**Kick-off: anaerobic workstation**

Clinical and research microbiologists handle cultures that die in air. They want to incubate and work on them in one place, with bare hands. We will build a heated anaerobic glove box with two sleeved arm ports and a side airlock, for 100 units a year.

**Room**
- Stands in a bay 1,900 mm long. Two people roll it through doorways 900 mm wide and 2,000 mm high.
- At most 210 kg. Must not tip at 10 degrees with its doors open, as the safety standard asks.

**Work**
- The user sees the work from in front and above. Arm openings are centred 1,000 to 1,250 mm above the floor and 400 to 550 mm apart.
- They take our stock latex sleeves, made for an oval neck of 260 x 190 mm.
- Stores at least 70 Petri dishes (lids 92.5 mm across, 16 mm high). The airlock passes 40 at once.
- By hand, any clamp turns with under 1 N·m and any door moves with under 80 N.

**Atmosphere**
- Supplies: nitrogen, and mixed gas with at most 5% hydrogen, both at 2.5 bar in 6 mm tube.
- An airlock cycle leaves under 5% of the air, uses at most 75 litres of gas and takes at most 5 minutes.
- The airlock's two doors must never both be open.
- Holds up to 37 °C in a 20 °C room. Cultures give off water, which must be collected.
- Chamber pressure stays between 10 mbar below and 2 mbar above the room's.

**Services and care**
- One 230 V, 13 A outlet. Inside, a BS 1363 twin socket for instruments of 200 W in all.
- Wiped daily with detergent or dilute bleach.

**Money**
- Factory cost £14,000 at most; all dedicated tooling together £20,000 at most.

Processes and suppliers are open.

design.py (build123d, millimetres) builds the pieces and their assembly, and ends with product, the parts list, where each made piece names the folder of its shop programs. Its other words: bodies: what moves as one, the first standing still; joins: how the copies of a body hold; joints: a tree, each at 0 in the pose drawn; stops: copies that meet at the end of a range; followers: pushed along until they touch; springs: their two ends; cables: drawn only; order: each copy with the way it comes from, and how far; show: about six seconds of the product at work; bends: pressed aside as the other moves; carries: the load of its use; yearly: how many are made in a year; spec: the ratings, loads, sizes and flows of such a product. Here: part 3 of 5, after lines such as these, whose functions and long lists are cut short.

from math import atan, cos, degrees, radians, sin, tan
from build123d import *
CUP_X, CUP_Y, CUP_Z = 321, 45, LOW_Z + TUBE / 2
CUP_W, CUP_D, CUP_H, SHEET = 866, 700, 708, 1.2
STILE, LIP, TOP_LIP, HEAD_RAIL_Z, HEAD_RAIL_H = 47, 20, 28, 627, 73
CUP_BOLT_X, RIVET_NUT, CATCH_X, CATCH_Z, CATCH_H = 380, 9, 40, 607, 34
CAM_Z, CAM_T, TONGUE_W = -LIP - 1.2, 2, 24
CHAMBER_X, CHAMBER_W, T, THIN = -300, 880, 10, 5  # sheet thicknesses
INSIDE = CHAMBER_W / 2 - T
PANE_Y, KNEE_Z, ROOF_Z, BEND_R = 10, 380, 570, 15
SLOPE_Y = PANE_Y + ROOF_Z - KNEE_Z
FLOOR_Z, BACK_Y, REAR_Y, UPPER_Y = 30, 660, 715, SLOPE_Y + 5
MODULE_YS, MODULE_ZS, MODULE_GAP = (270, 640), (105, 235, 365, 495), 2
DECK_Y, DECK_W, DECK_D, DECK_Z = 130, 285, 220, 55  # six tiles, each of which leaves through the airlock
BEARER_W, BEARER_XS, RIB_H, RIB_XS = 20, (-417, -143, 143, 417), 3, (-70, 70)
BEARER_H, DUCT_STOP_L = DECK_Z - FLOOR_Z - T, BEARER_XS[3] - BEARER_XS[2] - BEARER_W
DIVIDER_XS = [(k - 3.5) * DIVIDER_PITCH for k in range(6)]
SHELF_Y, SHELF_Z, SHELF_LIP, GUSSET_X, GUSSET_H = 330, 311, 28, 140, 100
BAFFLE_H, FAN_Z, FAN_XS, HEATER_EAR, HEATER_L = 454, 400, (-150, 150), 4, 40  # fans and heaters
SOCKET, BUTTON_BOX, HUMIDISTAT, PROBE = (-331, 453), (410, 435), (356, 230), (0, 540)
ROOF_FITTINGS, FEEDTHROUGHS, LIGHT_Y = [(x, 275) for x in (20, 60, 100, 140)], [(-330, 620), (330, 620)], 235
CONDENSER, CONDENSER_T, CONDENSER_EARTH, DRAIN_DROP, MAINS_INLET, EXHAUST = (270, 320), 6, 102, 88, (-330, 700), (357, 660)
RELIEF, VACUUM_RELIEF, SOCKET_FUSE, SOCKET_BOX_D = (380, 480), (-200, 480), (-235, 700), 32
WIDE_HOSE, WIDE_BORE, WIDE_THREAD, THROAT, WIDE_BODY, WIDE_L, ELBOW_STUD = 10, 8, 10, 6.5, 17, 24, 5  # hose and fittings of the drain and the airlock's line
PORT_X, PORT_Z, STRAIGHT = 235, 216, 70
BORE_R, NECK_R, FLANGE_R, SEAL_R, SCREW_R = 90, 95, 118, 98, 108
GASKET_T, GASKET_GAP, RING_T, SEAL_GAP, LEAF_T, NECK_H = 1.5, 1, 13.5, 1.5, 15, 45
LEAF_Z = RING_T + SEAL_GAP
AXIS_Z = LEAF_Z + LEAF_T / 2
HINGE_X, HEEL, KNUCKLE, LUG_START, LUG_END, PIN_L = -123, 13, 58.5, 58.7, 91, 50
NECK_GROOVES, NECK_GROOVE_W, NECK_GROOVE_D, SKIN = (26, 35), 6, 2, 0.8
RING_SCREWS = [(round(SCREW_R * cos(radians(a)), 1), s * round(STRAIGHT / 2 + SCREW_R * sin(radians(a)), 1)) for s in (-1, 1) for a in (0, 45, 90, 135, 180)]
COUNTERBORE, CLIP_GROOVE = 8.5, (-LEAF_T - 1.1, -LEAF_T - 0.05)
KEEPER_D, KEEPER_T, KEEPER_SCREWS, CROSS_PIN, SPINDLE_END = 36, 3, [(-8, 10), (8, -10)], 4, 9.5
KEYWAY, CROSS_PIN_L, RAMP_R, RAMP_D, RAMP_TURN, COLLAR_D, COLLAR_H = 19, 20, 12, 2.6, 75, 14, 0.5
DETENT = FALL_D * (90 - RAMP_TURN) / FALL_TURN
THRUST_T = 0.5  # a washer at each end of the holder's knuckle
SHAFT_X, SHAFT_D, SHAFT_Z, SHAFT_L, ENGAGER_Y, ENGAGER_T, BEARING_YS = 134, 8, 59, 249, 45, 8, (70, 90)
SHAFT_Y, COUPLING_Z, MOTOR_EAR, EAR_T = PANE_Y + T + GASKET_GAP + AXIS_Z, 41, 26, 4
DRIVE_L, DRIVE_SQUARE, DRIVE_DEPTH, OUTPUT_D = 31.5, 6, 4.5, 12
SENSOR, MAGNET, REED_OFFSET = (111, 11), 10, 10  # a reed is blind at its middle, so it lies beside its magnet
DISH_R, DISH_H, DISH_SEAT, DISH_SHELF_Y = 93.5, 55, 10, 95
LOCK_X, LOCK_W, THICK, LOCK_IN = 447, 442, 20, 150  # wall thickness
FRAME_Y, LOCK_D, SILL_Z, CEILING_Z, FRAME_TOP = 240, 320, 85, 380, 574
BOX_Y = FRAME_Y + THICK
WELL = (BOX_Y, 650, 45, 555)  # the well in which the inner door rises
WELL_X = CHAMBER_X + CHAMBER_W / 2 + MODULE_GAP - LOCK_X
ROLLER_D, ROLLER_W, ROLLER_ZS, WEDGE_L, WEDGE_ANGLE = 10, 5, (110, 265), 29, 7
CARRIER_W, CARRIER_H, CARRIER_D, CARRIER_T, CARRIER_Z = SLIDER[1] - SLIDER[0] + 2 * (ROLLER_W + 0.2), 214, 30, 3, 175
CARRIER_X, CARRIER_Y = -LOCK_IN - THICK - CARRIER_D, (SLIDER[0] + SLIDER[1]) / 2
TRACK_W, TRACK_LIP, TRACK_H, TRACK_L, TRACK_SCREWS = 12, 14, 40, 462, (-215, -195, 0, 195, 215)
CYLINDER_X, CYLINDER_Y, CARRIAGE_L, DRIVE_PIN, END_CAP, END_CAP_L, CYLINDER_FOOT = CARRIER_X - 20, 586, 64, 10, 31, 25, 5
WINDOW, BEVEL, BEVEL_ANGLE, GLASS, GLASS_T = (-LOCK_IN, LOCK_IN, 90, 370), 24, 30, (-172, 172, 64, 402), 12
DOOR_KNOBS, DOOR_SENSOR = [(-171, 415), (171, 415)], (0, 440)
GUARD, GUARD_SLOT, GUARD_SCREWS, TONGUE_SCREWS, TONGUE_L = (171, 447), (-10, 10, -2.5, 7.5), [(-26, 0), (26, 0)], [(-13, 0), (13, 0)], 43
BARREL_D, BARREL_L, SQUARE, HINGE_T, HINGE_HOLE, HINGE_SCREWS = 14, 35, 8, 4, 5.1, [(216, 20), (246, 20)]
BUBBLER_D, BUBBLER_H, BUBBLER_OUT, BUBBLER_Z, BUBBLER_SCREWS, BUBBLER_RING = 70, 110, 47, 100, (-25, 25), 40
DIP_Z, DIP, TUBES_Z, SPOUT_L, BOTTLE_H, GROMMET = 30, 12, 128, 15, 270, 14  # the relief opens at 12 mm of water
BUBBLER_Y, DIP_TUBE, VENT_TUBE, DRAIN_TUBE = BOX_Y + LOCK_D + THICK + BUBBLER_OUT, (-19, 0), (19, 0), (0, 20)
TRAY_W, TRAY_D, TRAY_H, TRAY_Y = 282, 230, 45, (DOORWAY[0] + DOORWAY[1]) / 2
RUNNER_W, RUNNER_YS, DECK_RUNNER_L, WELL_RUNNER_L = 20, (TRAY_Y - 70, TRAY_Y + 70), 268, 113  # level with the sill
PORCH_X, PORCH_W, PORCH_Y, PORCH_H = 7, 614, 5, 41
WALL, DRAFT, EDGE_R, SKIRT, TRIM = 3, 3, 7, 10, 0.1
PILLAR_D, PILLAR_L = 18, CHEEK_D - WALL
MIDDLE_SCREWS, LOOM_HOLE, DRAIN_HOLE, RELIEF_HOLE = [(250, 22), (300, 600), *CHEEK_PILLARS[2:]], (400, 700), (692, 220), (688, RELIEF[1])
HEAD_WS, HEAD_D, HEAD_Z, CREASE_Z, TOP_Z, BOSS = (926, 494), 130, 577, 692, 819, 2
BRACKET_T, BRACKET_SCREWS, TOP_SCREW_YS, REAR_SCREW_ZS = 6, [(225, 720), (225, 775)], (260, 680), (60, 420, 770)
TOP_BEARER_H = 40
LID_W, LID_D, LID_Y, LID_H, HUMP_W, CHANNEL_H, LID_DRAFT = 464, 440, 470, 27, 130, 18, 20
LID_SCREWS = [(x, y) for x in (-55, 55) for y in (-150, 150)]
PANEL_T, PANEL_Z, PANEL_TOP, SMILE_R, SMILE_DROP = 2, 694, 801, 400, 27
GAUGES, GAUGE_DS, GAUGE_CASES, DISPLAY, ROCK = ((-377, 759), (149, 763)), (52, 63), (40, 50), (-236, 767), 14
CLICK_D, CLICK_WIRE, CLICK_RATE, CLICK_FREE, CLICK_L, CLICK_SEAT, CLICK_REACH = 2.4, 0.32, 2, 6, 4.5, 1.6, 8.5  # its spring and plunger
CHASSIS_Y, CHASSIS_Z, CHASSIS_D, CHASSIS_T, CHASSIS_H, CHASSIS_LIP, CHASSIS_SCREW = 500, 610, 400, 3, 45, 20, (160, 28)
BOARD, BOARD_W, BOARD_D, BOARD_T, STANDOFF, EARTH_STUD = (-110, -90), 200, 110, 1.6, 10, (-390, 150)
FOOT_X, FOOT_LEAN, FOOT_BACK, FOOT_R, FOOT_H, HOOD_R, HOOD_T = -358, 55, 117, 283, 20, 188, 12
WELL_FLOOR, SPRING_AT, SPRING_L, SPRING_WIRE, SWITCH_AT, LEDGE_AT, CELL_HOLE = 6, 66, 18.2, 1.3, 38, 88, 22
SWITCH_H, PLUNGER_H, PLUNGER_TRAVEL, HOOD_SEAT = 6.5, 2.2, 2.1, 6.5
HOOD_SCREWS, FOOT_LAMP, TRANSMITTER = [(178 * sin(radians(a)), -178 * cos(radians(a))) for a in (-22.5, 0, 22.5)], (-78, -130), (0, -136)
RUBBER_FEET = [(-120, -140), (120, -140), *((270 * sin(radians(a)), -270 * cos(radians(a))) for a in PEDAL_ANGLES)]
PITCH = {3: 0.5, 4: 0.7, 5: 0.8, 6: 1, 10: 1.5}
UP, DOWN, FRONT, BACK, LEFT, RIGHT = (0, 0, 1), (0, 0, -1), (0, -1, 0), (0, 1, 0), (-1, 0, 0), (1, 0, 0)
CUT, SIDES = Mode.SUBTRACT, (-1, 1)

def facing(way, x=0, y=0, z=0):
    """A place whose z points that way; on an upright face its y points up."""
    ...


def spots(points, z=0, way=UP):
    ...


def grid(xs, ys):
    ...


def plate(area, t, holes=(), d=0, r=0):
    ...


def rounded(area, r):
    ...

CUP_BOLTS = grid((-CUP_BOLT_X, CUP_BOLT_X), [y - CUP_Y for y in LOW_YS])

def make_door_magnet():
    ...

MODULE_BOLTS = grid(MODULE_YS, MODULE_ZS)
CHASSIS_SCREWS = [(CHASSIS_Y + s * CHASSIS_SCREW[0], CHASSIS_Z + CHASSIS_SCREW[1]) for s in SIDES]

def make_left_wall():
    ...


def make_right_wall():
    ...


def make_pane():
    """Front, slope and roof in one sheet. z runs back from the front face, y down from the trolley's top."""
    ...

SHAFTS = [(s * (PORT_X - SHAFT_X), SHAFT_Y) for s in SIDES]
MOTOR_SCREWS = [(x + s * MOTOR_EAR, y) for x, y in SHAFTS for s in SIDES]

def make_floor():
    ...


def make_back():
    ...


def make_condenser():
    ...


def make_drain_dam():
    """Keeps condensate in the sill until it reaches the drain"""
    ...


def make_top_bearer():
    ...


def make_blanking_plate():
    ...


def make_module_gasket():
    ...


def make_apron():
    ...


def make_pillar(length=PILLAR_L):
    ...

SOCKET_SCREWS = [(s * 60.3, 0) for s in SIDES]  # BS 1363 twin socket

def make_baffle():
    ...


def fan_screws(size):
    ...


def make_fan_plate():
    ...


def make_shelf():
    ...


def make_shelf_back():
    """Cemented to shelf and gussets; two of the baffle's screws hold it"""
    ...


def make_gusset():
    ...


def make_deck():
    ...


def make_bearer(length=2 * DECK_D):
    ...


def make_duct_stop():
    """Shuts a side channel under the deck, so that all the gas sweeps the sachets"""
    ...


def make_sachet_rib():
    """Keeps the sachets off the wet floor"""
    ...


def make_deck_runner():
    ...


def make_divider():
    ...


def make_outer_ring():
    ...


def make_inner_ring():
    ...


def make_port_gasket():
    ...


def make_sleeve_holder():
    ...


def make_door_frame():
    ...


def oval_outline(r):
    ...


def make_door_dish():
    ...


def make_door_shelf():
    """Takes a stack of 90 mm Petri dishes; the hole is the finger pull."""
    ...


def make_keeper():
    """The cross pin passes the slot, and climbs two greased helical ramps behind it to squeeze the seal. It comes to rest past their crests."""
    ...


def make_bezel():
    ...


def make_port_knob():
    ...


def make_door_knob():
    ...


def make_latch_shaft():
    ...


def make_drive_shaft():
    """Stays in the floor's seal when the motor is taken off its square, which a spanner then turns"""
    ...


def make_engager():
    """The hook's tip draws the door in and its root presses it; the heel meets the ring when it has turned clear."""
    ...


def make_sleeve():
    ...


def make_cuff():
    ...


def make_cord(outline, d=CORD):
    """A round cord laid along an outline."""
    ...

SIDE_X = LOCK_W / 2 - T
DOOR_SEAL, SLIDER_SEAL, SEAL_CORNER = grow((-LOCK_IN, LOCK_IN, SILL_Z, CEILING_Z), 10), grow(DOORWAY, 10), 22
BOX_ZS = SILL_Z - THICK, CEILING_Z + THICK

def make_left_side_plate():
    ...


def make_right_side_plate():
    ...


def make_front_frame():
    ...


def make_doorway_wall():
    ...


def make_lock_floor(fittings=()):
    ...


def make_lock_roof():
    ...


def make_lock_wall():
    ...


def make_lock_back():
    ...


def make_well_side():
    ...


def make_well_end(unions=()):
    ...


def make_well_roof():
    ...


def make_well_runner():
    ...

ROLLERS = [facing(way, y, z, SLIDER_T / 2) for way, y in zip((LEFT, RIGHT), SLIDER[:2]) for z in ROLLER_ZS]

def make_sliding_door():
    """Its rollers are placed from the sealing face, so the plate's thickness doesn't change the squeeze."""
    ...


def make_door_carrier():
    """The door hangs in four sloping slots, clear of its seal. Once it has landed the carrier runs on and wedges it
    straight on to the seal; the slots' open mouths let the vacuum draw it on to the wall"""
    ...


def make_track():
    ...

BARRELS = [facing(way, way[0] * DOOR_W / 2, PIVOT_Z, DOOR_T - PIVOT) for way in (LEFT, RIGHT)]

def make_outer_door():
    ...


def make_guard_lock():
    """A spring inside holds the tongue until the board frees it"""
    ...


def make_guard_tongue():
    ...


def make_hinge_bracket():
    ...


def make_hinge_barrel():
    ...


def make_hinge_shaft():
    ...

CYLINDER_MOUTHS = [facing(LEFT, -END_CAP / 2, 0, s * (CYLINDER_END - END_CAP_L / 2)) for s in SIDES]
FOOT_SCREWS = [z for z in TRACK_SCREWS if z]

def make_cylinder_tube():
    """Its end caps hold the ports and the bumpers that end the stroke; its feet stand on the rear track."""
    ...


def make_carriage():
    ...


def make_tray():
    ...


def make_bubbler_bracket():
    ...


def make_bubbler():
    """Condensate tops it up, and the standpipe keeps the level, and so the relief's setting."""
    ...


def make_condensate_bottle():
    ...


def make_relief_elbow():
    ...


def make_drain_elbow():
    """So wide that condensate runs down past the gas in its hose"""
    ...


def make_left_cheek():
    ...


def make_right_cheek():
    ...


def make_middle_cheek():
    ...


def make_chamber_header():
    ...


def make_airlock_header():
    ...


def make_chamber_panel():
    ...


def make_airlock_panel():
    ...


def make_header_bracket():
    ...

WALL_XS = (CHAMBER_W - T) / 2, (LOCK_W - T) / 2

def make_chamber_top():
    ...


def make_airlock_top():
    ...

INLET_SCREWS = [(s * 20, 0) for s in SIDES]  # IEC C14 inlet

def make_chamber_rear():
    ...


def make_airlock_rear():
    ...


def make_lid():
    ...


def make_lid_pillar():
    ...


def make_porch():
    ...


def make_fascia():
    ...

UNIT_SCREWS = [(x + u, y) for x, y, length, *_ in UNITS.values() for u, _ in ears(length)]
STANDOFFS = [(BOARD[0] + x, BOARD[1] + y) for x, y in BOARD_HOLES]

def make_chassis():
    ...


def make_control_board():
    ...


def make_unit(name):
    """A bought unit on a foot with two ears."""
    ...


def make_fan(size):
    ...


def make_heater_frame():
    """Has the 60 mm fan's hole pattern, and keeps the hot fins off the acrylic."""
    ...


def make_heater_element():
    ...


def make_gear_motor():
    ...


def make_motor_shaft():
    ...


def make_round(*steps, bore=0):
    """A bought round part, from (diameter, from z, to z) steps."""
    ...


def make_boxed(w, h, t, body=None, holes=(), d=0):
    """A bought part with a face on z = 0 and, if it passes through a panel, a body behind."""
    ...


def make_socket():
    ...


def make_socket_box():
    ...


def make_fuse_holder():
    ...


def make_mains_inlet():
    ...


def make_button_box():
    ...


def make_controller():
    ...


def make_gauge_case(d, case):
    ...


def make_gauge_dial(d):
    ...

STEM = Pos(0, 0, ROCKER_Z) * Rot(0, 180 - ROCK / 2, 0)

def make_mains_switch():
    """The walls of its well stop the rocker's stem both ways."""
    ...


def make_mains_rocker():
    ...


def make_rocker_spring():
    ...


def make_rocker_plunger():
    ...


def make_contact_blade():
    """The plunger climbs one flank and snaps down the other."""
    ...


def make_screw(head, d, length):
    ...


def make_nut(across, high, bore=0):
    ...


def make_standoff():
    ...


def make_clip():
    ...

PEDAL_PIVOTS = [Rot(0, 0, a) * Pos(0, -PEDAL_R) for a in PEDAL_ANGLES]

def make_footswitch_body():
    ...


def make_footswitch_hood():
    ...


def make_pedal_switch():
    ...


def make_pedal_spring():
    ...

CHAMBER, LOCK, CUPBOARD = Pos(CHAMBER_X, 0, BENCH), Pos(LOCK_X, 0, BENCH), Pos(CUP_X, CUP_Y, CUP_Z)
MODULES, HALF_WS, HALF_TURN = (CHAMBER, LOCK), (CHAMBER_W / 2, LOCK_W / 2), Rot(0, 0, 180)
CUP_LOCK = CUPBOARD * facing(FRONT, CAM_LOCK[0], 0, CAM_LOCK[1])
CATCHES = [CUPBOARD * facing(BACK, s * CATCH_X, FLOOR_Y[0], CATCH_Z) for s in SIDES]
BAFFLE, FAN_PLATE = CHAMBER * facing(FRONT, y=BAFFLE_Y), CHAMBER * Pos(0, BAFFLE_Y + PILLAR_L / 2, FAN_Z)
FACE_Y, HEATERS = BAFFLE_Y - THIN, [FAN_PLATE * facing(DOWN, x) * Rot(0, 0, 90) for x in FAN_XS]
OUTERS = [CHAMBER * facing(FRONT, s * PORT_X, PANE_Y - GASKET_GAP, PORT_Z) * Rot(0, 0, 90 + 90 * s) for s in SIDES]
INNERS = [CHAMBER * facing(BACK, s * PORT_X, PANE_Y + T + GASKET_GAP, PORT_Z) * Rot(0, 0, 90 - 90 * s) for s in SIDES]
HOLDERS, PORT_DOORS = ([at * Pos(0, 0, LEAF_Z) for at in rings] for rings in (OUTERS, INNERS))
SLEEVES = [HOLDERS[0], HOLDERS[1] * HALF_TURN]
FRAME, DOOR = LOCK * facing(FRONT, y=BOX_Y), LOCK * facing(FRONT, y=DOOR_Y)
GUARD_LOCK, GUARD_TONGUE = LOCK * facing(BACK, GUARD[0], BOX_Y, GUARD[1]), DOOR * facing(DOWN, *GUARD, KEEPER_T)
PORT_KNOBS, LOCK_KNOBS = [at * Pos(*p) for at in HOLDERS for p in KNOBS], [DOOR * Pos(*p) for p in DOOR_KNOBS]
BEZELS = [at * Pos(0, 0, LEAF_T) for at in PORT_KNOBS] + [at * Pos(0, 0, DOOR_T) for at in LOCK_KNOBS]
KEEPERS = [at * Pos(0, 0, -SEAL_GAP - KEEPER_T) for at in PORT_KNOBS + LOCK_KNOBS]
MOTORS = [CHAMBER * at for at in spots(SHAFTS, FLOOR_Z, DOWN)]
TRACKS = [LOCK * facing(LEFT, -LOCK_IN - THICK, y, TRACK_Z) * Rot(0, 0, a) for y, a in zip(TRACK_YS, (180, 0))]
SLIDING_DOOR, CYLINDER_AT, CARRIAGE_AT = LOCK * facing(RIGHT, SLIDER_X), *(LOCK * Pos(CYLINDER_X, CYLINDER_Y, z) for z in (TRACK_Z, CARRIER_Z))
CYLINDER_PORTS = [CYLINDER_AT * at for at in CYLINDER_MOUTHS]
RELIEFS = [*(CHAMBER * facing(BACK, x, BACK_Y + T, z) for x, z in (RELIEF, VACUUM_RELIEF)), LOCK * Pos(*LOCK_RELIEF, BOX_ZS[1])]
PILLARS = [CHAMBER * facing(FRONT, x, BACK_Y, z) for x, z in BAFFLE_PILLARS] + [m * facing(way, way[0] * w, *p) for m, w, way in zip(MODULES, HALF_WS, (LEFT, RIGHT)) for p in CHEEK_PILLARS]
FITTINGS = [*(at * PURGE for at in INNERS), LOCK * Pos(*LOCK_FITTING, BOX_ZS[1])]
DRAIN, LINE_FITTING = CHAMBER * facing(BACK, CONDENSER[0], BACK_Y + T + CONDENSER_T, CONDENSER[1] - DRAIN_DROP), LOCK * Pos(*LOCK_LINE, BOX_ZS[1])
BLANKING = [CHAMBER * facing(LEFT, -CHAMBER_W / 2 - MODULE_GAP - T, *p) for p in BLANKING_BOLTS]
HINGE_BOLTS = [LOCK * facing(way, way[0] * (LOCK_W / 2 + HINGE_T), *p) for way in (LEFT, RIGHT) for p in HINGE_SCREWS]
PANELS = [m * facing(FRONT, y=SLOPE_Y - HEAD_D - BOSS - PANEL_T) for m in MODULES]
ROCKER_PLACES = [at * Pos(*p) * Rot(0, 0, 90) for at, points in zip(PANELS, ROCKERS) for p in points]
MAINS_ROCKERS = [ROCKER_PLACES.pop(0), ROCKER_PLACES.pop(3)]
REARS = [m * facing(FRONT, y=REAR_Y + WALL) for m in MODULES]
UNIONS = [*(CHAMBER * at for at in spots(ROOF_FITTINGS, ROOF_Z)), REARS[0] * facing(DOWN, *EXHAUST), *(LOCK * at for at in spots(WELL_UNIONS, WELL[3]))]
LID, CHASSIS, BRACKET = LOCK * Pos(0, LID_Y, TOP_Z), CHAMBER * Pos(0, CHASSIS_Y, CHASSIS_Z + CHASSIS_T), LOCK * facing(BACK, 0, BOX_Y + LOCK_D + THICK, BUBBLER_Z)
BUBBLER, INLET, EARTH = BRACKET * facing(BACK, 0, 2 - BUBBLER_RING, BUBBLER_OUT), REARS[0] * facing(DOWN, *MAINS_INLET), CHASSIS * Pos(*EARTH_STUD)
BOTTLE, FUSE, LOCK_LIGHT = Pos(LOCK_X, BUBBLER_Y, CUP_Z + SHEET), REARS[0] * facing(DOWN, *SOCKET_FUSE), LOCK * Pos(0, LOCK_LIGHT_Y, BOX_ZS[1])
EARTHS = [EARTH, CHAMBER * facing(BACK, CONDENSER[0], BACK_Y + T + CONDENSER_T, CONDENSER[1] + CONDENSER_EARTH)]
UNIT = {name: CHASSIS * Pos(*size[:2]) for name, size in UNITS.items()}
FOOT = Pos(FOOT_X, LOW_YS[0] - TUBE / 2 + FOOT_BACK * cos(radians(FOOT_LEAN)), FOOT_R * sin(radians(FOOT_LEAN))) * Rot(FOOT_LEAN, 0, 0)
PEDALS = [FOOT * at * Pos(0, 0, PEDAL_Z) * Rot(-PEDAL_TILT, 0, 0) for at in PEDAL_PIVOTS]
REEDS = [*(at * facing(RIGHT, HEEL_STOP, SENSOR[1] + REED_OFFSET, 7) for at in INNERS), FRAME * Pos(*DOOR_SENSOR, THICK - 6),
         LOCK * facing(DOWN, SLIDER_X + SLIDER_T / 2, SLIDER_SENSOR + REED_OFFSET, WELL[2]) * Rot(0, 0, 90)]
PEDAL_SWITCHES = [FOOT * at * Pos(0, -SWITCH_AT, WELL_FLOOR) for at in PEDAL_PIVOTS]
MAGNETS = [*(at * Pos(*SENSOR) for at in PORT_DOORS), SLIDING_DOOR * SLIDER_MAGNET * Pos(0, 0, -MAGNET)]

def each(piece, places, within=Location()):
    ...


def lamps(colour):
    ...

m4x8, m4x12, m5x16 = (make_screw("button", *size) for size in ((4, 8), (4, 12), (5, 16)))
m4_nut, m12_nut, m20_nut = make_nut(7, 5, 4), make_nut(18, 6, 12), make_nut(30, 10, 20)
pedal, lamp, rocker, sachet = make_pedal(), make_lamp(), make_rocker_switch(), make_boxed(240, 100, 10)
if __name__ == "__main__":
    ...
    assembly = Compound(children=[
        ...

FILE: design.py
        CUP_LOCK * facing(DOWN, z=CAM_Z - CAM_T) * make_round((12, 0, 0.8), bore=4.3),  # Cam washer-1
        CUP_LOCK * facing(DOWN, z=CAM_Z - CAM_T - 0.8) * m4x8,  # Cam screw-1
        *each(make_door_magnet(), CATCHES),  # Door magnet
        *each(m4x8, [at * Pos(0, 0, SHEET) for at in CATCHES]),  # Magnet screw
        *each(make_screw("hex", 6, 16), spots(CUP_BOLTS, SHEET), CUPBOARD),  # Cupboard bolt
        *each(make_round((RIVET_NUT, -13, 0), bore=6), spots(CUP_BOLTS), CUPBOARD),  # Cupboard nut
        Pos(LOCK_X, BUBBLER_Y, CUP_Z + CUP_H) * make_round((GROMMET + 2, -SHEET - 1.5, -SHEET), (GROMMET, -SHEET, 0), (GROMMET + 4, 0, 1.5), bore=10),  # Grommet-1
        BOTTLE * make_condensate_bottle(),  # Condensate bottle-1

        CHAMBER * Pos(0, 0, FLOOR_Z) * make_floor(),  # Floor-1
        CHAMBER * facing(FRONT, y=BACK_Y + T) * make_back(),  # Back-1
        CHAMBER * facing(RIGHT, -INSIDE - T) * make_left_wall(),  # Left wall-1
        CHAMBER * facing(RIGHT, INSIDE) * make_right_wall(),  # Right wall-1
        CHAMBER * facing(BACK, y=PANE_Y) * HALF_TURN * make_pane(),  # Pane-1
        CHAMBER * facing(FRONT, y=PANE_Y) * make_apron(),  # Apron-1
        *each(make_module_gasket(), [facing(RIGHT, s * (CHAMBER_W + MODULE_GAP) / 2 - 1.5) for s in SIDES], CHAMBER),  # Module gasket
        CHAMBER * facing(RIGHT, -CHAMBER_W / 2 - MODULE_GAP - T) * make_blanking_plate(),  # Blanking plate-1
        *each(make_round((14, 0, 3), bore=5.1), BLANKING),  # Sealing washer
        *each(make_screw("button", 5, 25), [at * Pos(0, 0, 3) for at in BLANKING]),  # Blanking screw
        *each(make_screw("button", 6, 25), [facing(LEFT, INSIDE, *p) for p in MODULE_BOLTS], CHAMBER),  # Module screw
        *each(make_pillar(), PILLARS),  # Pillar
        *each(m5x16, [at * Pos(0, 0, PILLAR_L + THIN) for at in PILLARS[:4:2]] + [at * Pos(0, 0, PILLAR_L + WALL) for at in PILLARS[4:]]),  # Pillar screw
        *each(make_screw("button", 5, 20), [at * Pos(0, 0, PILLAR_L + 2 * THIN) for at in PILLARS[1:4:2]]),  # Shelf screw
        BAFFLE * make_baffle(),  # Baffle-1
        FAN_PLATE * make_fan_plate(),  # Fan plate-1
        *each(make_fan(60), [Pos(x, 0, THIN) for x in FAN_XS], FAN_PLATE),  # Duct fan
        *each(make_heater_frame(), HEATERS),  # Heater frame
        *each(make_heater_element(), HEATERS),  # Heater element
        *each(make_screw("button", 4, 40), [at * Pos(*p, HEATER_EAR) for at in HEATERS for p in fan_screws(60)]),  # Duct fan screw
        *each(m4_nut, [at * facing(DOWN, *p, -THIN - 25) for at in HEATERS for p in fan_screws(60)]),  # Duct fan nut
        BAFFLE * Pos(*SOCKET, THIN) * make_socket(),  # Twin socket-1
        *each(make_screw("button", 3.5, 25), spots(SOCKET_SCREWS, THIN + 9), BAFFLE * Pos(*SOCKET)),  # Socket screw
        BAFFLE * Pos(*SOCKET, -SOCKET_BOX_D) * make_socket_box(),  # Socket box-1
        BAFFLE * Pos(*BUTTON_BOX, THIN) * make_button_box(),  # Button box-1
        CHAMBER * facing(DOWN, 0, (SHELF_Y + FACE_Y) / 2, SHELF_Z) * make_shelf(),  # Shelf-1
        BAFFLE * Pos(0, 0, THIN) * make_shelf_back(),  # Shelf back-1
        *each(make_gusset(), [facing(RIGHT, s * GUSSET_X - T / 2, FACE_Y - THIN, SHELF_Z - THIN) for s in SIDES], CHAMBER),  # Gusset
        *each(make_bearer(), [facing(FRONT, x, DECK_Y + 2 * DECK_D, (DECK_Z + FLOOR_Z + T) / 2) for x in BEARER_XS], CHAMBER),  # Bearer
        *each(make_duct_stop(), [facing(RIGHT, x + BEARER_W / 2, DECK_Y + 2 * DECK_D - BEARER_W / 2, DECK_Z - BEARER_H / 2) for x in BEARER_XS[::2]], CHAMBER),  # Duct stop
        *each(make_sachet_rib(), [facing(BACK, x, DECK_Y, FLOOR_Z + T + RIB_H / 2) for x in RIB_XS], CHAMBER),  # Sachet rib
        *each(make_deck(), [Pos(n * (DECK_W + 1), DECK_Y + k * (DECK_D + 1), DECK_Z) for k in (0, 1) for n in (-1, 0, 1)], CHAMBER),  # Deck
        *each(make_deck_runner(), [facing(LEFT, INSIDE - 2, y, (SILL_Z + DECK_Z + THIN) / 2) for y in RUNNER_YS], CHAMBER),  # Deck runner
        *each(make_divider(), [facing(RIGHT, x - THIN / 2, DECK_Y + 2 * DECK_D, DECK_Z + THIN) for x in DIVIDER_XS], CHAMBER),  # Divider
        CHAMBER * Pos(0, DECK_Y + 3 * DECK_D / 4, FLOOR_Z + T + RIB_H) * sachet,  # Scrubber sachet-1
        CHAMBER * Pos(0, DECK_Y + DECK_D / 4, FLOOR_Z + T + RIB_H) * sachet,  # Catalyst sachet-1
        CHAMBER * facing(FRONT, HUMIDISTAT[0], HUMIDISTAT[1] + 14, ROOF_Z - T - 37.5) * make_boxed(75, 75, 28),  # Humidistat-1
        CHAMBER * Pos(*PROBE, ROOF_Z) * make_round((10, -62, -20), (12, -20, 0), (19, 0, 8)),  # Temperature probe-1
        CHAMBER * facing(DOWN, *PROBE, ROOF_Z - T) * m12_nut,  # Probe nut-1
        *each(make_round((20, -22, 0), (28, 0, 12), bore=14), spots(FEEDTHROUGHS, ROOF_Z), CHAMBER),  # Feedthrough
        *each(m20_nut, spots(FEEDTHROUGHS, ROOF_Z - T, DOWN), CHAMBER),  # Feedthrough nut
        *each(make_round((6, -12, 0), (11, 0, 16), bore=3.5), FITTINGS),  # Fitting
        LINE_FITTING * make_round((WIDE_THREAD, -12, 0), (WIDE_BODY, 0, WIDE_L), bore=THROAT),  # Line fitting-1
        DRAIN * make_drain_elbow(),  # Drain elbow-1
        *each(make_round((12, -30, 0), (19, 0, 8), bore=4), UNIONS),  # Bulkhead union
        *each(m12_nut, [at * facing(DOWN, z=-t) for at, t in zip(UNIONS, (T, T, T, T, WALL, THICK, THICK))]),  # Union nut
        RELIEFS[0] * make_relief_elbow(),  # Relief elbow-1
        RELIEFS[1] * make_round((20, -22, 0), (30, 0, 28)),  # Vacuum relief-1
        RELIEFS[2] * make_round((20, -32, 0), (30, 0, 28), (6, 28, 38), (20, 38, 44)),  # Airlock relief-1
        *each(m20_nut, [at * facing(DOWN, z=-t) for at, t in zip(RELIEFS, (T, T, THICK))]),  # Relief nut
        CHAMBER * Pos(0, LIGHT_Y, ROOF_Z) * make_boxed(600, 24, 12),  # Light-1
        LOCK_LIGHT * make_boxed(200, 24, 12),  # Airlock light-1
        CHAMBER * facing(FRONT, CONDENSER[0], BACK_Y + T + CONDENSER_T, CONDENSER[1]) * make_condenser(),  # Condenser-1
        CHAMBER * facing(FRONT, CONDENSER[0], BACK_Y, CONDENSER[1]) * make_drain_dam(),  # Drain dam-1
        CHAMBER * facing(RIGHT, -INSIDE, UPPER_Y + T / 2, TOP_Z - WALL - TOP_BEARER_H / 2) * make_top_bearer(),  # Top bearer-1

        *each(make_outer_ring(), OUTERS),  # Outer ring
        *each(make_inner_ring(), INNERS),  # Inner ring
        *each(make_port_gasket(), [at * Pos(0, 0, -(GASKET_GAP + GASKET_T) / 2) for at in OUTERS + INNERS]),  # Port gasket
        *each(make_screw("cap", 4, 25), [at * Pos(*p, RING_T - COUNTERBORE) for at in INNERS for p in RING_SCREWS]),  # Ring screw
        *each(make_sleeve_holder(), HOLDERS),  # Sleeve holder
        *each(make_door_frame(), PORT_DOORS),  # Door frame
        *each(make_door_dish(), [at * Pos(0, 0, DISH_SEAT) for at in PORT_DOORS]),  # Door dish
        *each(make_door_shelf(), [at * Rot(0, 0, a) * Pos(0, DISH_SHELF_Y, DISH_SEAT + DISH_H - WALL) * Rot(-90, 0, 0) for at, a in zip(PORT_DOORS, (0, 180))]),  # Door shelf
        *each(make_round((90, 0, 9), (92.5, 9, 16)), spots([(-PORT_X, SHAFT_Y + 7), (PORT_X, SHAFT_Y + 7)], PORT_Z - DISH_SHELF_Y), CHAMBER),  # Petri dish

        *each(make_cord(oval_outline(SEAL_R)), HOLDERS + PORT_DOORS),  # Port seal
        *each(make_round((6, 0, PIN_L)), [at * facing(way, HINGE_X, -way[1] * LUG_END, AXIS_Z) for at in OUTERS + INNERS for way in (FRONT, BACK)]),  # Hinge pin
        *each(make_round((12, 0, THRUST_T), bore=6.2), [at * facing(way, HINGE_X, -way[1] * (KNUCKLE + LUG_START) / 2, AXIS_Z) for at in OUTERS for way in (FRONT, BACK)]),  # Thrust washer
        *each(make_sleeve(), SLEEVES),  # Sleeve
        *each(make_cuff(), SLEEVES),  # Cuff
        *each(make_cord(oval_outline(NECK_R - NECK_GROOVE_D + SKIN + 2), 4), [at * Pos(0, 0, z + NECK_GROOVE_W / 2) for at in HOLDERS for z in NECK_GROOVES]),  # Sleeve ring
        *each(make_keeper(), KEEPERS),  # Keeper
        *each(make_screw("sunk", 3, 10), [at * Pos(*p, KEEPER_T) for at in KEEPERS for p in KEEPER_SCREWS]),  # Keeper screw
        *each(make_bezel(), BEZELS),  # Bezel
        *each(make_port_knob(), PORT_KNOBS),  # Port knob
        *each(make_door_knob(), LOCK_KNOBS),  # Door knob
        *each(make_clip(), [at * Pos(0, 0, CLIP_GROOVE[1] - 1) for at in BEZELS]),  # Knob clip
        *each(make_round((CROSS_PIN, 0, CROSS_PIN_L)), [at * facing(FRONT, 0, CROSS_PIN_L / 2, DETENT - CROSS_PIN / 2) for at in KEEPERS]),  # Cross pin
        *each(make_latch_shaft(), spots(SHAFTS, SHAFT_Z), CHAMBER),  # Latch shaft
        *each(make_engager(), [at * facing(FRONT, SHAFT_X, s * ENGAGER_Y + ENGAGER_T / 2, AXIS_Z) for at in INNERS for s in SIDES]),  # Engager
        *each(make_round((3, 0, 20)), [at * Pos(SHAFT_X, s * ENGAGER_Y, LEAF_Z + 1) for at in INNERS for s in SIDES]),  # Engager pin
        *each(make_round((24, 0, 35), bore=SHAFT_D), spots(SHAFTS, COUPLING_Z), CHAMBER),  # Spring coupling
        *each(make_round((16, -5, 0), bore=SHAFT_D - 0.4), MOTORS),  # Shaft seal
        *each(make_gear_motor(), MOTORS),  # Gear motor
        *each(make_motor_shaft(), MOTORS),  # Motor shaft
        *each(make_drive_shaft(), [at * Pos(0, 0, DRIVE_DEPTH - DRIVE_L) for at in MOTORS]),  # Drive shaft
        *each(make_screw("pan", 3, 10), spots(MOTOR_SCREWS, FLOOR_Z - EAR_T, DOWN), CHAMBER),  # Motor screw
        *each(make_boxed(23, 14, 6), REEDS),  # Reed switch
        *each(make_round((MAGNET, 0, MAGNET)), MAGNETS),  # Magnet
        DOOR * Pos(DOOR_SENSOR[0] + REED_OFFSET, DOOR_SENSOR[1]) * make_round((6, 0, 3)),  # Interlock magnet-1
        GUARD_LOCK * make_guard_lock(),  # Guard lock-1
        GUARD_TONGUE * make_guard_tongue(),  # Guard tongue-1
        *each(m4x12, [GUARD_LOCK * Pos(*p, 3) for p in GUARD_SCREWS]),  # Guard lock screw
        *each(make_screw("sunk", 3, 10), [GUARD_TONGUE * Pos(*p, KEEPER_T) for p in TONGUE_SCREWS]),  # Tongue screw

        LOCK * facing(RIGHT, -SIDE_X - T) * make_left_side_plate(),  # Left side plate-1
        LOCK * facing(RIGHT, SIDE_X) * make_right_side_plate(),  # Right side plate-1
        FRAME * make_front_frame(),  # Front frame-1
        LOCK * facing(RIGHT, -LOCK_IN - THICK) * make_doorway_wall(),  # Doorway wall-1
        LOCK * Pos(0, 0, BOX_ZS[0]) * make_lock_floor(),  # Lock floor-1
        LOCK * Pos(0, 0, CEILING_Z) * make_lock_roof(),  # Lock roof-1
        LOCK * facing(RIGHT, LOCK_IN) * make_lock_wall(),  # Lock wall-1
        LOCK * facing(FRONT, y=BOX_Y + LOCK_D + THICK) * make_lock_back(),  # Lock back-1
        *each(make_well_side(), [facing(FRONT, WELL_X, y) for y in (WELL[0] + THICK, WELL[1])], LOCK),  # Well side
        LOCK * Pos(0, 0, WELL[2]) * make_well_end(),  # Well end-1
        LOCK * Pos(0, 0, WELL[3] - THICK) * make_well_roof(),  # Well roof-1
        *each(make_well_runner(), [facing(RIGHT, INSIDE, y, (SILL_Z + WELL[2] + THICK) / 2) for y in RUNNER_YS], CHAMBER),  # Well runner
        SLIDING_DOOR * make_sliding_door(),  # Sliding door-1
        *each(make_round((5, -12, 0), (ROLLER_D, 0, ROLLER_W)), ROLLERS, SLIDING_DOOR),  # Door roller
        LOCK * facing(RIGHT, CARRIER_X, CARRIER_Y, CARRIER_Z) * make_door_carrier(),  # Door carrier-1
        LOCK * facing(RIGHT, -LOCK_IN - THICK) * make_cord(rounded(SLIDER_SEAL, SEAL_CORNER)),  # Doorway seal-1
        *each(make_track(), TRACKS),  # Track
        *each(make_screw("cap", 4, 50), [TRACKS[0] * Pos(0, y, TRACK_H) for y in TRACK_SCREWS] + [TRACKS[1] * Pos(0, 0, TRACK_H)]),  # Track screw
        *each(make_screw("cap", 4, 55), [Pos(0, y, TRACK_H + CYLINDER_FOOT) for y in FOOT_SCREWS], TRACKS[1]),  # Cylinder screw
        CYLINDER_AT * make_cylinder_tube(),  # Cylinder tube-1
        CARRIAGE_AT * make_carriage(),  # Carriage-1
        *each(make_round((6, -8, 0), (12, 0, 16), bore=3.5), CYLINDER_PORTS),  # Cylinder fitting
        DOOR * make_outer_door(),  # Outer door-1
        DOOR * plate(GLASS, GLASS_T, r=20),  # Window glass-1
        FRAME * Pos(0, 0, THICK) * make_cord(rounded(DOOR_SEAL, SEAL_CORNER)),  # Door seal-1
        *each(make_hinge_barrel(), BARRELS, DOOR),  # Hinge barrel
        *each(make_hinge_shaft(), BARRELS, DOOR),  # Hinge shaft
        *each(make_hinge_bracket(), [facing(RIGHT, x) for x in (-LOCK_W / 2 - HINGE_T, LOCK_W / 2)], LOCK),  # Hinge bracket
        *each(make_screw("button", 5, 22), HINGE_BOLTS),  # Hinge screw
        *each(make_round((10, 0, 1), bore=5.3), [at * facing(DOWN, z=-HINGE_T - T) for at in HINGE_BOLTS]),  # Hinge washer
        *each(make_nut(8, 6.2, 5), [at * facing(DOWN, z=-HINGE_T - T - 1) for at in HINGE_BOLTS]),  # Hinge nut
        LOCK * facing(DOWN, 0, TRAY_Y, SILL_Z + TRAY_H) * make_tray(),  # Tray-1
        LOCK * Pos(PORCH_X, 0) * make_porch(),  # Porch-1
        LOCK * facing(FRONT, y=FRAME_Y) * make_fascia(),  # Fascia-1
        BRACKET * make_bubbler_bracket(),  # Bubbler bracket-1
        *each(m4x12, [Pos(x, 0, 2) for x in BUBBLER_SCREWS], BRACKET),  # Bubbler screw
        BUBBLER * make_bubbler(),  # Bubbler-1

        CHAMBER * facing(LEFT, -CHAMBER_W / 2) * make_left_cheek(),  # Left cheek-1
        LOCK * facing(LEFT, -LOCK_W / 2) * make_middle_cheek(),  # Middle cheek-1
        LOCK * facing(RIGHT, LOCK_W / 2) * make_right_cheek(),  # Right cheek-1
        *each(m4x12, [facing(RIGHT, CHAMBER_W / 2 + WALL, *p) for p in MIDDLE_SCREWS], CHAMBER),  # Cheek screw
        CHAMBER * facing(FRONT, y=SLOPE_Y) * make_chamber_header(),  # Chamber header-1
        LOCK * facing(FRONT, y=SLOPE_Y) * make_airlock_header(),  # Airlock header-1
        *each(make_header_bracket(), [m * facing(RIGHT, x) for m, w in zip(MODULES, HALF_WS) for x in (-w - BRACKET_T, w)]),  # Header bracket
        *each(m5x16, [m * facing(way, way[0] * (w + BRACKET_T), *p) for m, w in zip(MODULES, HALF_WS) for way in (LEFT, RIGHT) for p in BRACKET_SCREWS]),  # Header screw
        PANELS[0] * Pos(0, 0, -PANEL_T) * make_chamber_panel(),  # Chamber panel-1
        PANELS[1] * Pos(0, 0, -PANEL_T) * make_airlock_panel(),  # Airlock panel-1
        *each(lamp, lamps("g")),  # Green lamp
        *each(lamp, lamps("a")),  # Amber lamp
        *each(lamp, lamps("r")),  # Red lamp
        *each(make_mains_switch(), MAINS_ROCKERS),  # Mains switch
        *each(make_mains_rocker(), MAINS_ROCKERS),  # Mains rocker
        *each(make_rocker_spring(), [at * STEM * Pos(0, 0, CLICK_SEAT) for at in MAINS_ROCKERS]),  # Rocker spring
        *each(make_rocker_plunger(), [at * STEM * Pos(0, 0, CLICK_REACH) for at in MAINS_ROCKERS]),  # Rocker plunger
        *each(make_contact_blade(), MAINS_ROCKERS),  # Contact blade
        *each(rocker, ROCKER_PLACES),  # Rocker switch
        PANELS[0] * Pos(*GAUGES[0]) * make_gauge_case(GAUGE_DS[0], GAUGE_CASES[0]),  # Pressure gauge-1
        PANELS[0] * Pos(*GAUGES[0]) * make_gauge_dial(GAUGE_DS[0]),  # Pressure dial-1
        PANELS[1] * Pos(*GAUGES[1]) * make_gauge_case(GAUGE_DS[1], GAUGE_CASES[1]),  # Vacuum gauge-1
        PANELS[1] * Pos(*GAUGES[1]) * make_gauge_dial(GAUGE_DS[1]),  # Vacuum dial-1
        PANELS[0] * Pos(*DISPLAY) * make_controller(),  # Temperature controller-1
        CHAMBER * facing(DOWN, 0, (SLOPE_Y + REAR_Y + WALL) / 2, TOP_Z) * make_chamber_top(),  # Chamber top-1
        LOCK * facing(DOWN, 0, (SLOPE_Y + REAR_Y + WALL) / 2, TOP_Z) * make_airlock_top(),  # Airlock top-1
        *each(m4x12, [m * at for m, x in zip(MODULES, WALL_XS) for at in spots(grid((-x, x), TOP_SCREW_YS), TOP_Z)]),  # Top screw
        REARS[0] * make_chamber_rear(),  # Chamber rear-1
        REARS[1] * make_airlock_rear(),  # Airlock rear-1
        *each(m4x12, [m * at for m, x in zip(REARS, WALL_XS) for at in spots(grid((-x, x), REAR_SCREW_ZS), 0, DOWN)]),  # Rear screw
        LID * make_lid(),  # Lid-1
        *each(make_lid_pillar(), spots(LID_SCREWS), LID),  # Lid pillar
        *each(m5x16, spots(LID_SCREWS, CHANNEL_H), LID),  # Lid screw

        CHASSIS * Pos(0, 0, -CHASSIS_T) * make_chassis(),  # Chassis-1
        *each(m4x12, [facing(way, -way[0] * (INSIDE - CHASSIS_T), *p) for way in (RIGHT, LEFT) for p in CHASSIS_SCREWS], CHAMBER),  # Chassis screw
        UNIT["Power supply"] * make_unit("Power supply"),  # Power supply-1
        UNIT["Terminal block"] * make_unit("Terminal block"),  # Terminal block-1
        UNIT["Receiver"] * make_unit("Receiver"),  # Receiver-1
        UNIT["Pressure switch"] * make_unit("Pressure switch"),  # Pressure switch-1
        UNIT["Vacuum switch"] * make_unit("Vacuum switch"),  # Vacuum switch-1
        UNIT["Vacuum regulator"] * make_unit("Vacuum regulator"),  # Vacuum regulator-1
        UNIT["Valve island"] * make_unit("Valve island"),  # Valve island-1
        UNIT["Regulator"] * make_unit("Regulator"),  # Regulator-1
        UNIT["Nitrogen regulator"] * make_unit("Nitrogen regulator"),  # Nitrogen regulator-1
        UNIT["Sounder"] * make_unit("Sounder"),  # Sounder-1
        UNIT["Vacuum pump"] * make_unit("Vacuum pump"),  # Vacuum pump-1
        *each(m4x12, spots(UNIT_SCREWS, 3), CHASSIS),  # Unit screw
        *each(m4_nut, spots(UNIT_SCREWS, -CHASSIS_T, DOWN), CHASSIS),  # Unit nut
        *each(make_round((8, 0, 0.8), bore=4.3), EARTHS),  # Earth lock washer
        *each(plate((-4, 16, -4, 4), 1, [(0, 0)], 4.3, 3.5), [at * Pos(0, 0, 0.8) for at in EARTHS]),  # Earth lug
        EARTHS[1] * Pos(0, 0, 1.8) * make_screw("button", 4, 6),  # Condenser earth screw-1
        EARTH * Pos(0, 0, 1.8) * m4x12,  # Earth screw-1
        EARTH * facing(DOWN, z=-CHASSIS_T) * m4_nut,  # Earth nut-1
        *each(make_standoff(), spots(STANDOFFS), CHASSIS),  # Standoff
        CHASSIS * Pos(*BOARD, STANDOFF) * make_control_board(),  # Control board-1
        *each(make_screw("pan", 3, 6), spots(STANDOFFS, STANDOFF + BOARD_T), CHASSIS),  # Board screw
        REARS[0] * Pos(*CONDENSER, WALL) * make_fan(120),  # Condenser fan-1
        *each(make_screw("button", 4, 35), spots(fan_screws(120), 0, DOWN), REARS[0] * Pos(*CONDENSER)),  # Fan screw
        *each(m4_nut, spots(fan_screws(120), WALL + 25), REARS[0] * Pos(*CONDENSER)),  # Fan nut
        FUSE * make_fuse_holder(),  # Socket fuse-1
        INLET * make_mains_inlet(),  # Mains inlet-1
        *each(make_screw("pan", 3, 12), spots(INLET_SCREWS, 3), INLET),  # Inlet screw
        *each(make_nut(5.5, 4, 3), spots(INLET_SCREWS, -WALL, DOWN), INLET),  # Inlet nut

        FOOT * make_footswitch_body(),  # Footswitch body-1
        FOOT * Pos(0, 0, FOOT_H) * make_footswitch_hood(),  # Footswitch hood-1
        *each(make_screw("pan", 3, 20), spots(HOOD_SCREWS, HOOD_SEAT, DOWN), FOOT),  # Hood screw
        *each(pedal, PEDALS[::3]),  # Blue pedal
        *each(pedal, PEDALS[1:3]),  # Grey pedal
        *each(make_round((4, 0, 40)), [at * facing(RIGHT, -20) for at in PEDALS]),  # Pedal pin
        *each(make_pedal_spring(), [at * Pos(0, -SPRING_AT, WELL_FLOOR - 2) for at in PEDAL_PIVOTS], FOOT),  # Pedal spring
        *each(make_pedal_switch(), PEDAL_SWITCHES),  # Pedal switch
        *each(make_round((2, SWITCH_H - 3, SWITCH_H + PLUNGER_H)), PEDAL_SWITCHES),  # Switch plunger
        FOOT * Pos(*TRANSMITTER, WELL_FLOOR) * make_boxed(50, 24, 8),  # Transmitter-1
        FOOT * Pos(*TRANSMITTER) * make_round((CELL_HOLE + 4, -1.5, 0), (CELL_HOLE, 0, WELL_FLOOR - 1)),  # Cell plug-1
        *each(make_round((12, -3, 0)), spots(RUBBER_FEET), FOOT),  # Rubber foot
        FOOT * Pos(*FOOT_LAMP, FOOT_H + HOOD_T) * lamp,  # Battery lamp-1
    ])


# ================================================================ the product
CLEAR, WHITE, GREY, PALE, DARK = "clear", "#f4f5f7 plastic", "#d6d7cf plastic", "#dfddd4 plastic", "#5d606c plastic"
MADE = [
    ("mild steel S235", "white paint", "Leg, Top rail, Low rail, Cross rail, Foot plate, Leg cap, Retaining tab, Anchor lug"),
    ("stainless steel 430", "stainless steel", "Cupboard side, Cupboard top, Cupboard floor, Cupboard back, Head rail, Catch bracket, Left door, Right door, Door tongue, Handle"),
    ("stainless steel 304", "stainless steel", "Lock cam, Keeper, Hinge bracket, Pedal spring"),
    ("stainless steel 316", "stainless steel", "Latch shaft, Drive shaft, Engager, Door carrier"),
    ("aluminium 5052-H32", "aluminium", "Condenser, Chassis, Bubbler bracket"),
    ("aluminium 6061-T6", "black anodised aluminium", "Port knob, Door knob"),
    ("acrylic", CLEAR, "Pane, Left wall, Right wall, Blanking plate, Gusset, Divider, Drain dam, Top bearer"),
    ("acrylic", WHITE, "Baffle, Fan plate, Shelf, Shelf back, Deck, Bearer, Duct stop, Sachet rib, Deck runner"),
    ("PVC", WHITE, "Left side plate, Right side plate, Front frame, Doorway wall, Lock floor, Lock wall, Lock back, Well side, Well end, Well roof, Well runner"),
    ("PVC", CLEAR, "Lock roof, Sliding door"),
    ("acrylic", "#55585c plastic", "Floor, Back"),
    ("ABS", GREY, "Apron, Pillar, Lid pillar, Outer door, Porch, Fascia, Left cheek, Middle cheek, Right cheek, Header bracket, Lid"),
    ("ABS V0", GREY, "Chamber header, Airlock header, Chamber panel, Airlock panel, Chamber top, Airlock top, Chamber rear, Airlock rear"),
    ("ABS", PALE, "Outer ring, Inner ring, Sleeve holder, Door frame, Door dish, Door shelf, Tray"),
    ("ABS", DARK, "Footswitch body, Footswitch hood"),
    ("ABS", "#7fb2e0 plastic", "Bezel"),
    ("acetal (POM)", WHITE, "Track"),
    ("foam", WHITE, "Port gasket"),  # all foam is closed-cell sponge rubber
    ("foam", "black rubber", "Module gasket"),
    ("FR4", "green plastic", "Control board"),
]
STANDARD = {
    "ISO7380 M4x6": "Condenser earth screw", "ISO7380 M4x8": "Cam screw, Magnet screw", "ISO7380 M4x40": "Duct fan screw", "ISO7380 M4x35": "Fan screw",
    "ISO4762 M4x25": "Ring screw", "ISO4762 M4x50": "Track screw", "ISO4762 M4x55": "Cylinder screw", "ISO7380 M5x20": "Shelf screw", "ISO7380 M6x20": "Anchor screw",
    "ISO7380 M4x12": "Bubbler screw, Top screw, Rear screw, Cheek screw, Chassis screw, Unit screw, Earth screw, Guard lock screw",
    "ISO7380 M5x16": "Pillar screw, Header screw, Lid screw", "ISO7380 M5x22": "Hinge screw", "ISO7380 M5x25": "Blanking screw", "ISO7380 M6x25": "Module screw",
    "ISO7045 M3x6": "Board screw", "ISO7045 M3x10": "Motor screw", "ISO7045 M3x12": "Inlet screw", "ISO7045 M3x20": "Hood screw", "ISO10642 M3x10": "Keeper screw, Tongue screw", "ISO4017 M6x16": "Cupboard bolt",
    "ISO10511 M3": "Inlet nut", "ISO10511 M4": "Unit nut, Earth nut, Fan nut, Duct fan nut", "ISO7040 M5": "Hinge nut", "ISO4035 M12x1": "Union nut, Probe nut", "ISO4035 M20x1.5": "Feedthrough nut, Relief nut",
    "ISO7089 M5": "Hinge washer", "DIN6799 8": "Knob clip", "MAGNET 10x10": "Magnet", "MAGNET 6x3": "Interlock magnet", "SWITCH rocker": "Rocker switch", "FOOT 12x3": "Rubber foot",
}


def thread(male, d, pitch, z0, z1, x=0, y=0):
    return {"male": male, "d": d, "pitch": pitch, "from": [x, y, z0], "to": [x, y, z1]}


def bought(name, finish, material, grams, *threads):
    return {"bought": name, "finish": finish, "material": material, "grams": grams, **({"threads": threads} if threads else {})}


CASTOR, BUTT_HINGE, CAM_LOCK_UNIT = "swivel castor 75 with wheel and swivel brake, M12 stem with locking patch, 125 kg", "stainless weld-on butt hinge 54", "cam lock 19 x 20"
MOTOR, TORQUE_HINGE, CYLINDER = "self-locking worm gear motor 12 V 5 W, 3 N m, 6 square hollow output", "knurled torque hinge insert 14 x 35, 6 N m", "rodless gas cylinder, magnet-coupled, bore 25, stroke 250, 120 N at 2.5 bar, with feet, end bumpers and drive pin"
MICROSWITCH, HEATER = "sealed subminiature microswitch with long-travel plunger, 12 V 0.1 A", "finned PTC air heater 230 V 125 W for a 60 mm fan, with thermostat and thermal fuse"
GUARD_SWITCH = "guard-locking switch with flexible tongue for hinged doors, 12 V 3 W, locked by spring and freed by power, holds 1000 N, with contact that proves it locked and tool release"
SLEEVE, STEEL, BLACK = "latex port sleeve with neoprene cuff, for a 260 x 190 neck", "stainless steel 304", "black plastic"
SWITCH = f"snap-in rocker switch 230 V 6 A, operating force 4 N, with click spring {CLICK_RATE} N/mm, free length {CLICK_FREE}"
SPONGE = "soft EPDM sponge cord ring, ASTM D1056 2A1 (15 to 35 kPa), 7 cord"
BOUGHT = {
    "Castor stem": bought(CASTOR, "zinc steel", "mild steel S235", 50, thread(True, 12, 1.75, 0, 15)),
    "Castor fork": bought(CASTOR, "zinc steel", "mild steel S235", 260), "Castor wheel": bought(CASTOR, "#5a554e plastic", "PA6", 130),
    "Fixed hinge leaf": bought(BUTT_HINGE, "stainless steel", STEEL, 25), "Door hinge leaf": bought(BUTT_HINGE, "stainless steel", STEEL, 20),
    "Lock body": bought(CAM_LOCK_UNIT, "chrome", "zinc", 25, thread(True, 19, 1, 0, -LIP)), "Lock plug": bought(CAM_LOCK_UNIT, "chrome", "zinc", 18, thread(False, 4, 0.7, CAM_Z - CAM_T + 0.1, CAM_Z - CAM_T + 10)),
    "Lock nut": bought("thin nut M19 x 1", "chrome", "brass C360", 4, thread(False, 19, 1, 0, 3)),
    "Cupboard nut": bought("flush blind rivet nut M6", "zinc steel", "mild steel S235", 4, thread(False, 6, 1, 0, -13)),
    "Door magnet": bought("pot magnet 13 x 20, M4, 40 N", "zinc steel", "mild steel S235", 20, thread(False, 4, 0.7, 0, -9)),
    "Duct fan": bought("fan 60 x 25, 12 V 2 W", BLACK, "PBT-GF30", 60),
    "Condenser fan": bought("fan 120 x 25, 12 V 3 W", BLACK, "PBT-GF30", 160),
    "Twin socket": bought("twin socket BS 1363, 230 V 13 A", WHITE, "PC V0", 130), "Button box": bought("two-button box 12 V, IP65", WHITE, "ABS", 70),
    "Socket box": bought("two-gang surface box BS 5733, 146 x 86 x 32, M3.5 lugs", WHITE, "PC V0", 80, *(thread(False, 3.5, 0.6, SOCKET_BOX_D, SOCKET_BOX_D - 16, *p) for p in SOCKET_SCREWS)),
    "Socket screw": bought("socket plate screw M3.5 x 25", "stainless steel", STEEL, 2, thread(True, 3.5, 0.6, 0, -25)),
    "Socket fuse": bought("snap-in fuse holder 230 V with 2 A quick fuse", BLACK, "PA6 V0", 8), "Anchor washer": bought("large washer ISO 7093 M6", "stainless steel", STEEL, 3),
    "Relief elbow": bought("bulkhead elbow M20 x 1.5 for 16 mm hose, with O-ring under its head", WHITE, "PP", 20, thread(True, 20, 1.5, 0, -22)),
    "Vacuum relief": bought("vacuum relief valve M20 x 1.5, bore 13, opens at -5 mbar, with O-ring under its head", WHITE, "PP", 25, thread(True, 20, 1.5, 0, -22)),
    "Airlock relief": bought("relief valve M20 x 1.5, bore 13, opens at 10 mbar, with pull knob to vent and O-ring under its head", WHITE, "PP", 30, thread(True, 20, 1.5, 0, -32)),
    "Condensate bottle": bought("bottle 4 L with vented hose cap", WHITE, "HDPE", 200), "Grommet": bought("open grommet 10 x 14", "black rubber", "rubber EPDM", 1),
    "Cell plug": bought("ribbed blanking plug 22", "black rubber", "rubber EPDM", 2),
    "Door roller": bought("sealed stainless cam follower 10 x 5, M5 x 12 stud", "stainless steel", "stainless steel 420", 5, thread(True, 5, 0.8, 0, -12)),
    "Scrubber sachet": bought("activated carbon sachet", "#707070 plastic", "PET", 150), "Catalyst sachet": bought("palladium catalyst sachet", "#909090 plastic", "PET", 200),
    "Humidistat": bought("humidistat 12 V, 30 to 90% RH", WHITE, "ABS", 90),
    "Temperature probe": bought("Pt100 probe M12 x 1 with O-ring under its head", WHITE, "PVDF", 20, thread(True, 12, 1, 0, -20)),
    "Feedthrough": bought("potted cable feedthrough M20 x 1.5 with O-ring under its head", "#9a9c9e plastic", "PA6", 20, thread(True, 20, 1.5, 0, -22)),
    "Fitting": bought("push-in fitting M6 for 6 mm tube, with sealing washer", "chrome", STEEL, 6, thread(True, 6, 1, 0, -12)),
    "Line fitting": bought("push-in fitting M10 for 10 mm tube, with sealing washer", "chrome", STEEL, 20, thread(True, WIDE_THREAD, PITCH[WIDE_THREAD], 0, -12)),
    "Drain elbow": bought("push-in swivel elbow M10 for 10 mm tube, with sealing washer", "chrome", STEEL, 40, thread(True, WIDE_THREAD, PITCH[WIDE_THREAD], 0, -ELBOW_STUD)),
    "Bulkhead union": bought("push-in bulkhead union M12 x 1 for 6 mm tube, with O-ring under its head", "chrome", STEEL, 25, thread(True, 12, 1, 0, -30)),
    "Sealing washer": bought("rubber-faced sealing washer 5 x 14", "stainless steel", STEEL, 1), "Cam washer": bought("serrated conical washer M4 x 12", "stainless steel", STEEL, 0.6),
    "Hinge pin": bought("half-length grooved pin ISO 8745 6 x 50", "stainless steel", STEEL, 11), "Engager pin": bought("grooved pin ISO 8740 3 x 20", "stainless steel", STEEL, 1),
    "Cross pin": bought("centre-grooved pin ISO 8742 4 x 20", "stainless steel", STEEL, 2), "Pedal pin": bought("centre-grooved pin ISO 8742 4 x 40", "stainless steel", STEEL, 4),
    "Thrust washer": bought("PTFE thrust washer 6.2 x 12 x 0.5", WHITE, "PTFE", 0.1),
    "Cylinder fitting": bought("meter-out flow control M6 for 6 mm tube, with sealing washer, set to 50 mm/s", "chrome", STEEL, 12, thread(True, 6, 1, 0, -8)),
    "Light": bought("LED batten 12 V 9 W", WHITE, "aluminium 6063-T6", 200), "Airlock light": bought("LED batten 12 V 3 W", WHITE, "aluminium 6063-T6", 70),
    "Heater frame": bought(HEATER, BLACK, "PPS-GF40", 35), "Heater element": bought(HEATER, "aluminium", "aluminium 6063-T6", 60),
    "Petri dish": {**bought("Petri dish 90 with lid", CLEAR, "PS", 35), "prop": True},
    "Port seal": bought(f"{SPONGE}, 755 long", "black rubber", "foam", 12), "Doorway seal": bought(f"{SPONGE}, 950 long", "black rubber", "foam", 15),
    "Door seal": bought(f"{SPONGE}, 1230 long", "#1668c8 plastic", "foam", 20), "Sleeve ring": bought("rubber retaining ring 200 x 4, stretched", "#5a4444 plastic", "rubber NBR", 11),
    "Sleeve": bought(SLEEVE, "#fbf9f2 plastic", "rubber NR", 110), "Cuff": bought(SLEEVE, "black rubber", "rubber CR", 20),
    "Spring coupling": bought("torsion spring coupling 8 x 8 with clamp hubs, 3 N m", "stainless steel", "stainless steel 316", 70), "Shaft seal": bought("shaft seal 8 x 16 x 5", "black rubber", "rubber NBR", 2),
    "Gear motor": bought(MOTOR, "zinc steel", "zinc", 170), "Motor shaft": bought(MOTOR, "stainless steel", STEEL, 12),
    "Pedal switch": bought(MICROSWITCH, BLACK, "PBT-GF30", 1), "Switch plunger": bought(MICROSWITCH, WHITE, "acetal (POM)", 0.1),
    "Reed switch": bought("flat reed switch 12 V 0.5 A", BLACK, "PA6-GF30", 4),
    "Guard lock": bought(GUARD_SWITCH, BLACK, "PA6-GF30", 300), "Guard tongue": bought(GUARD_SWITCH, "stainless steel", STEEL, 20),
    "Cylinder tube": bought(CYLINDER, "stainless steel", STEEL, 520, *({"male": False, "d": 6, "pitch": 1, "from": list(at.position), "to": list((at * Pos(0, 0, -12)).position)} for at in CYLINDER_MOUTHS)),
    "Carriage": bought(CYLINDER, "aluminium", "aluminium 6061-T6", 170),
    "Window glass": bought("toughened glass 344 x 338 x 12", CLEAR, "glass", 3480),
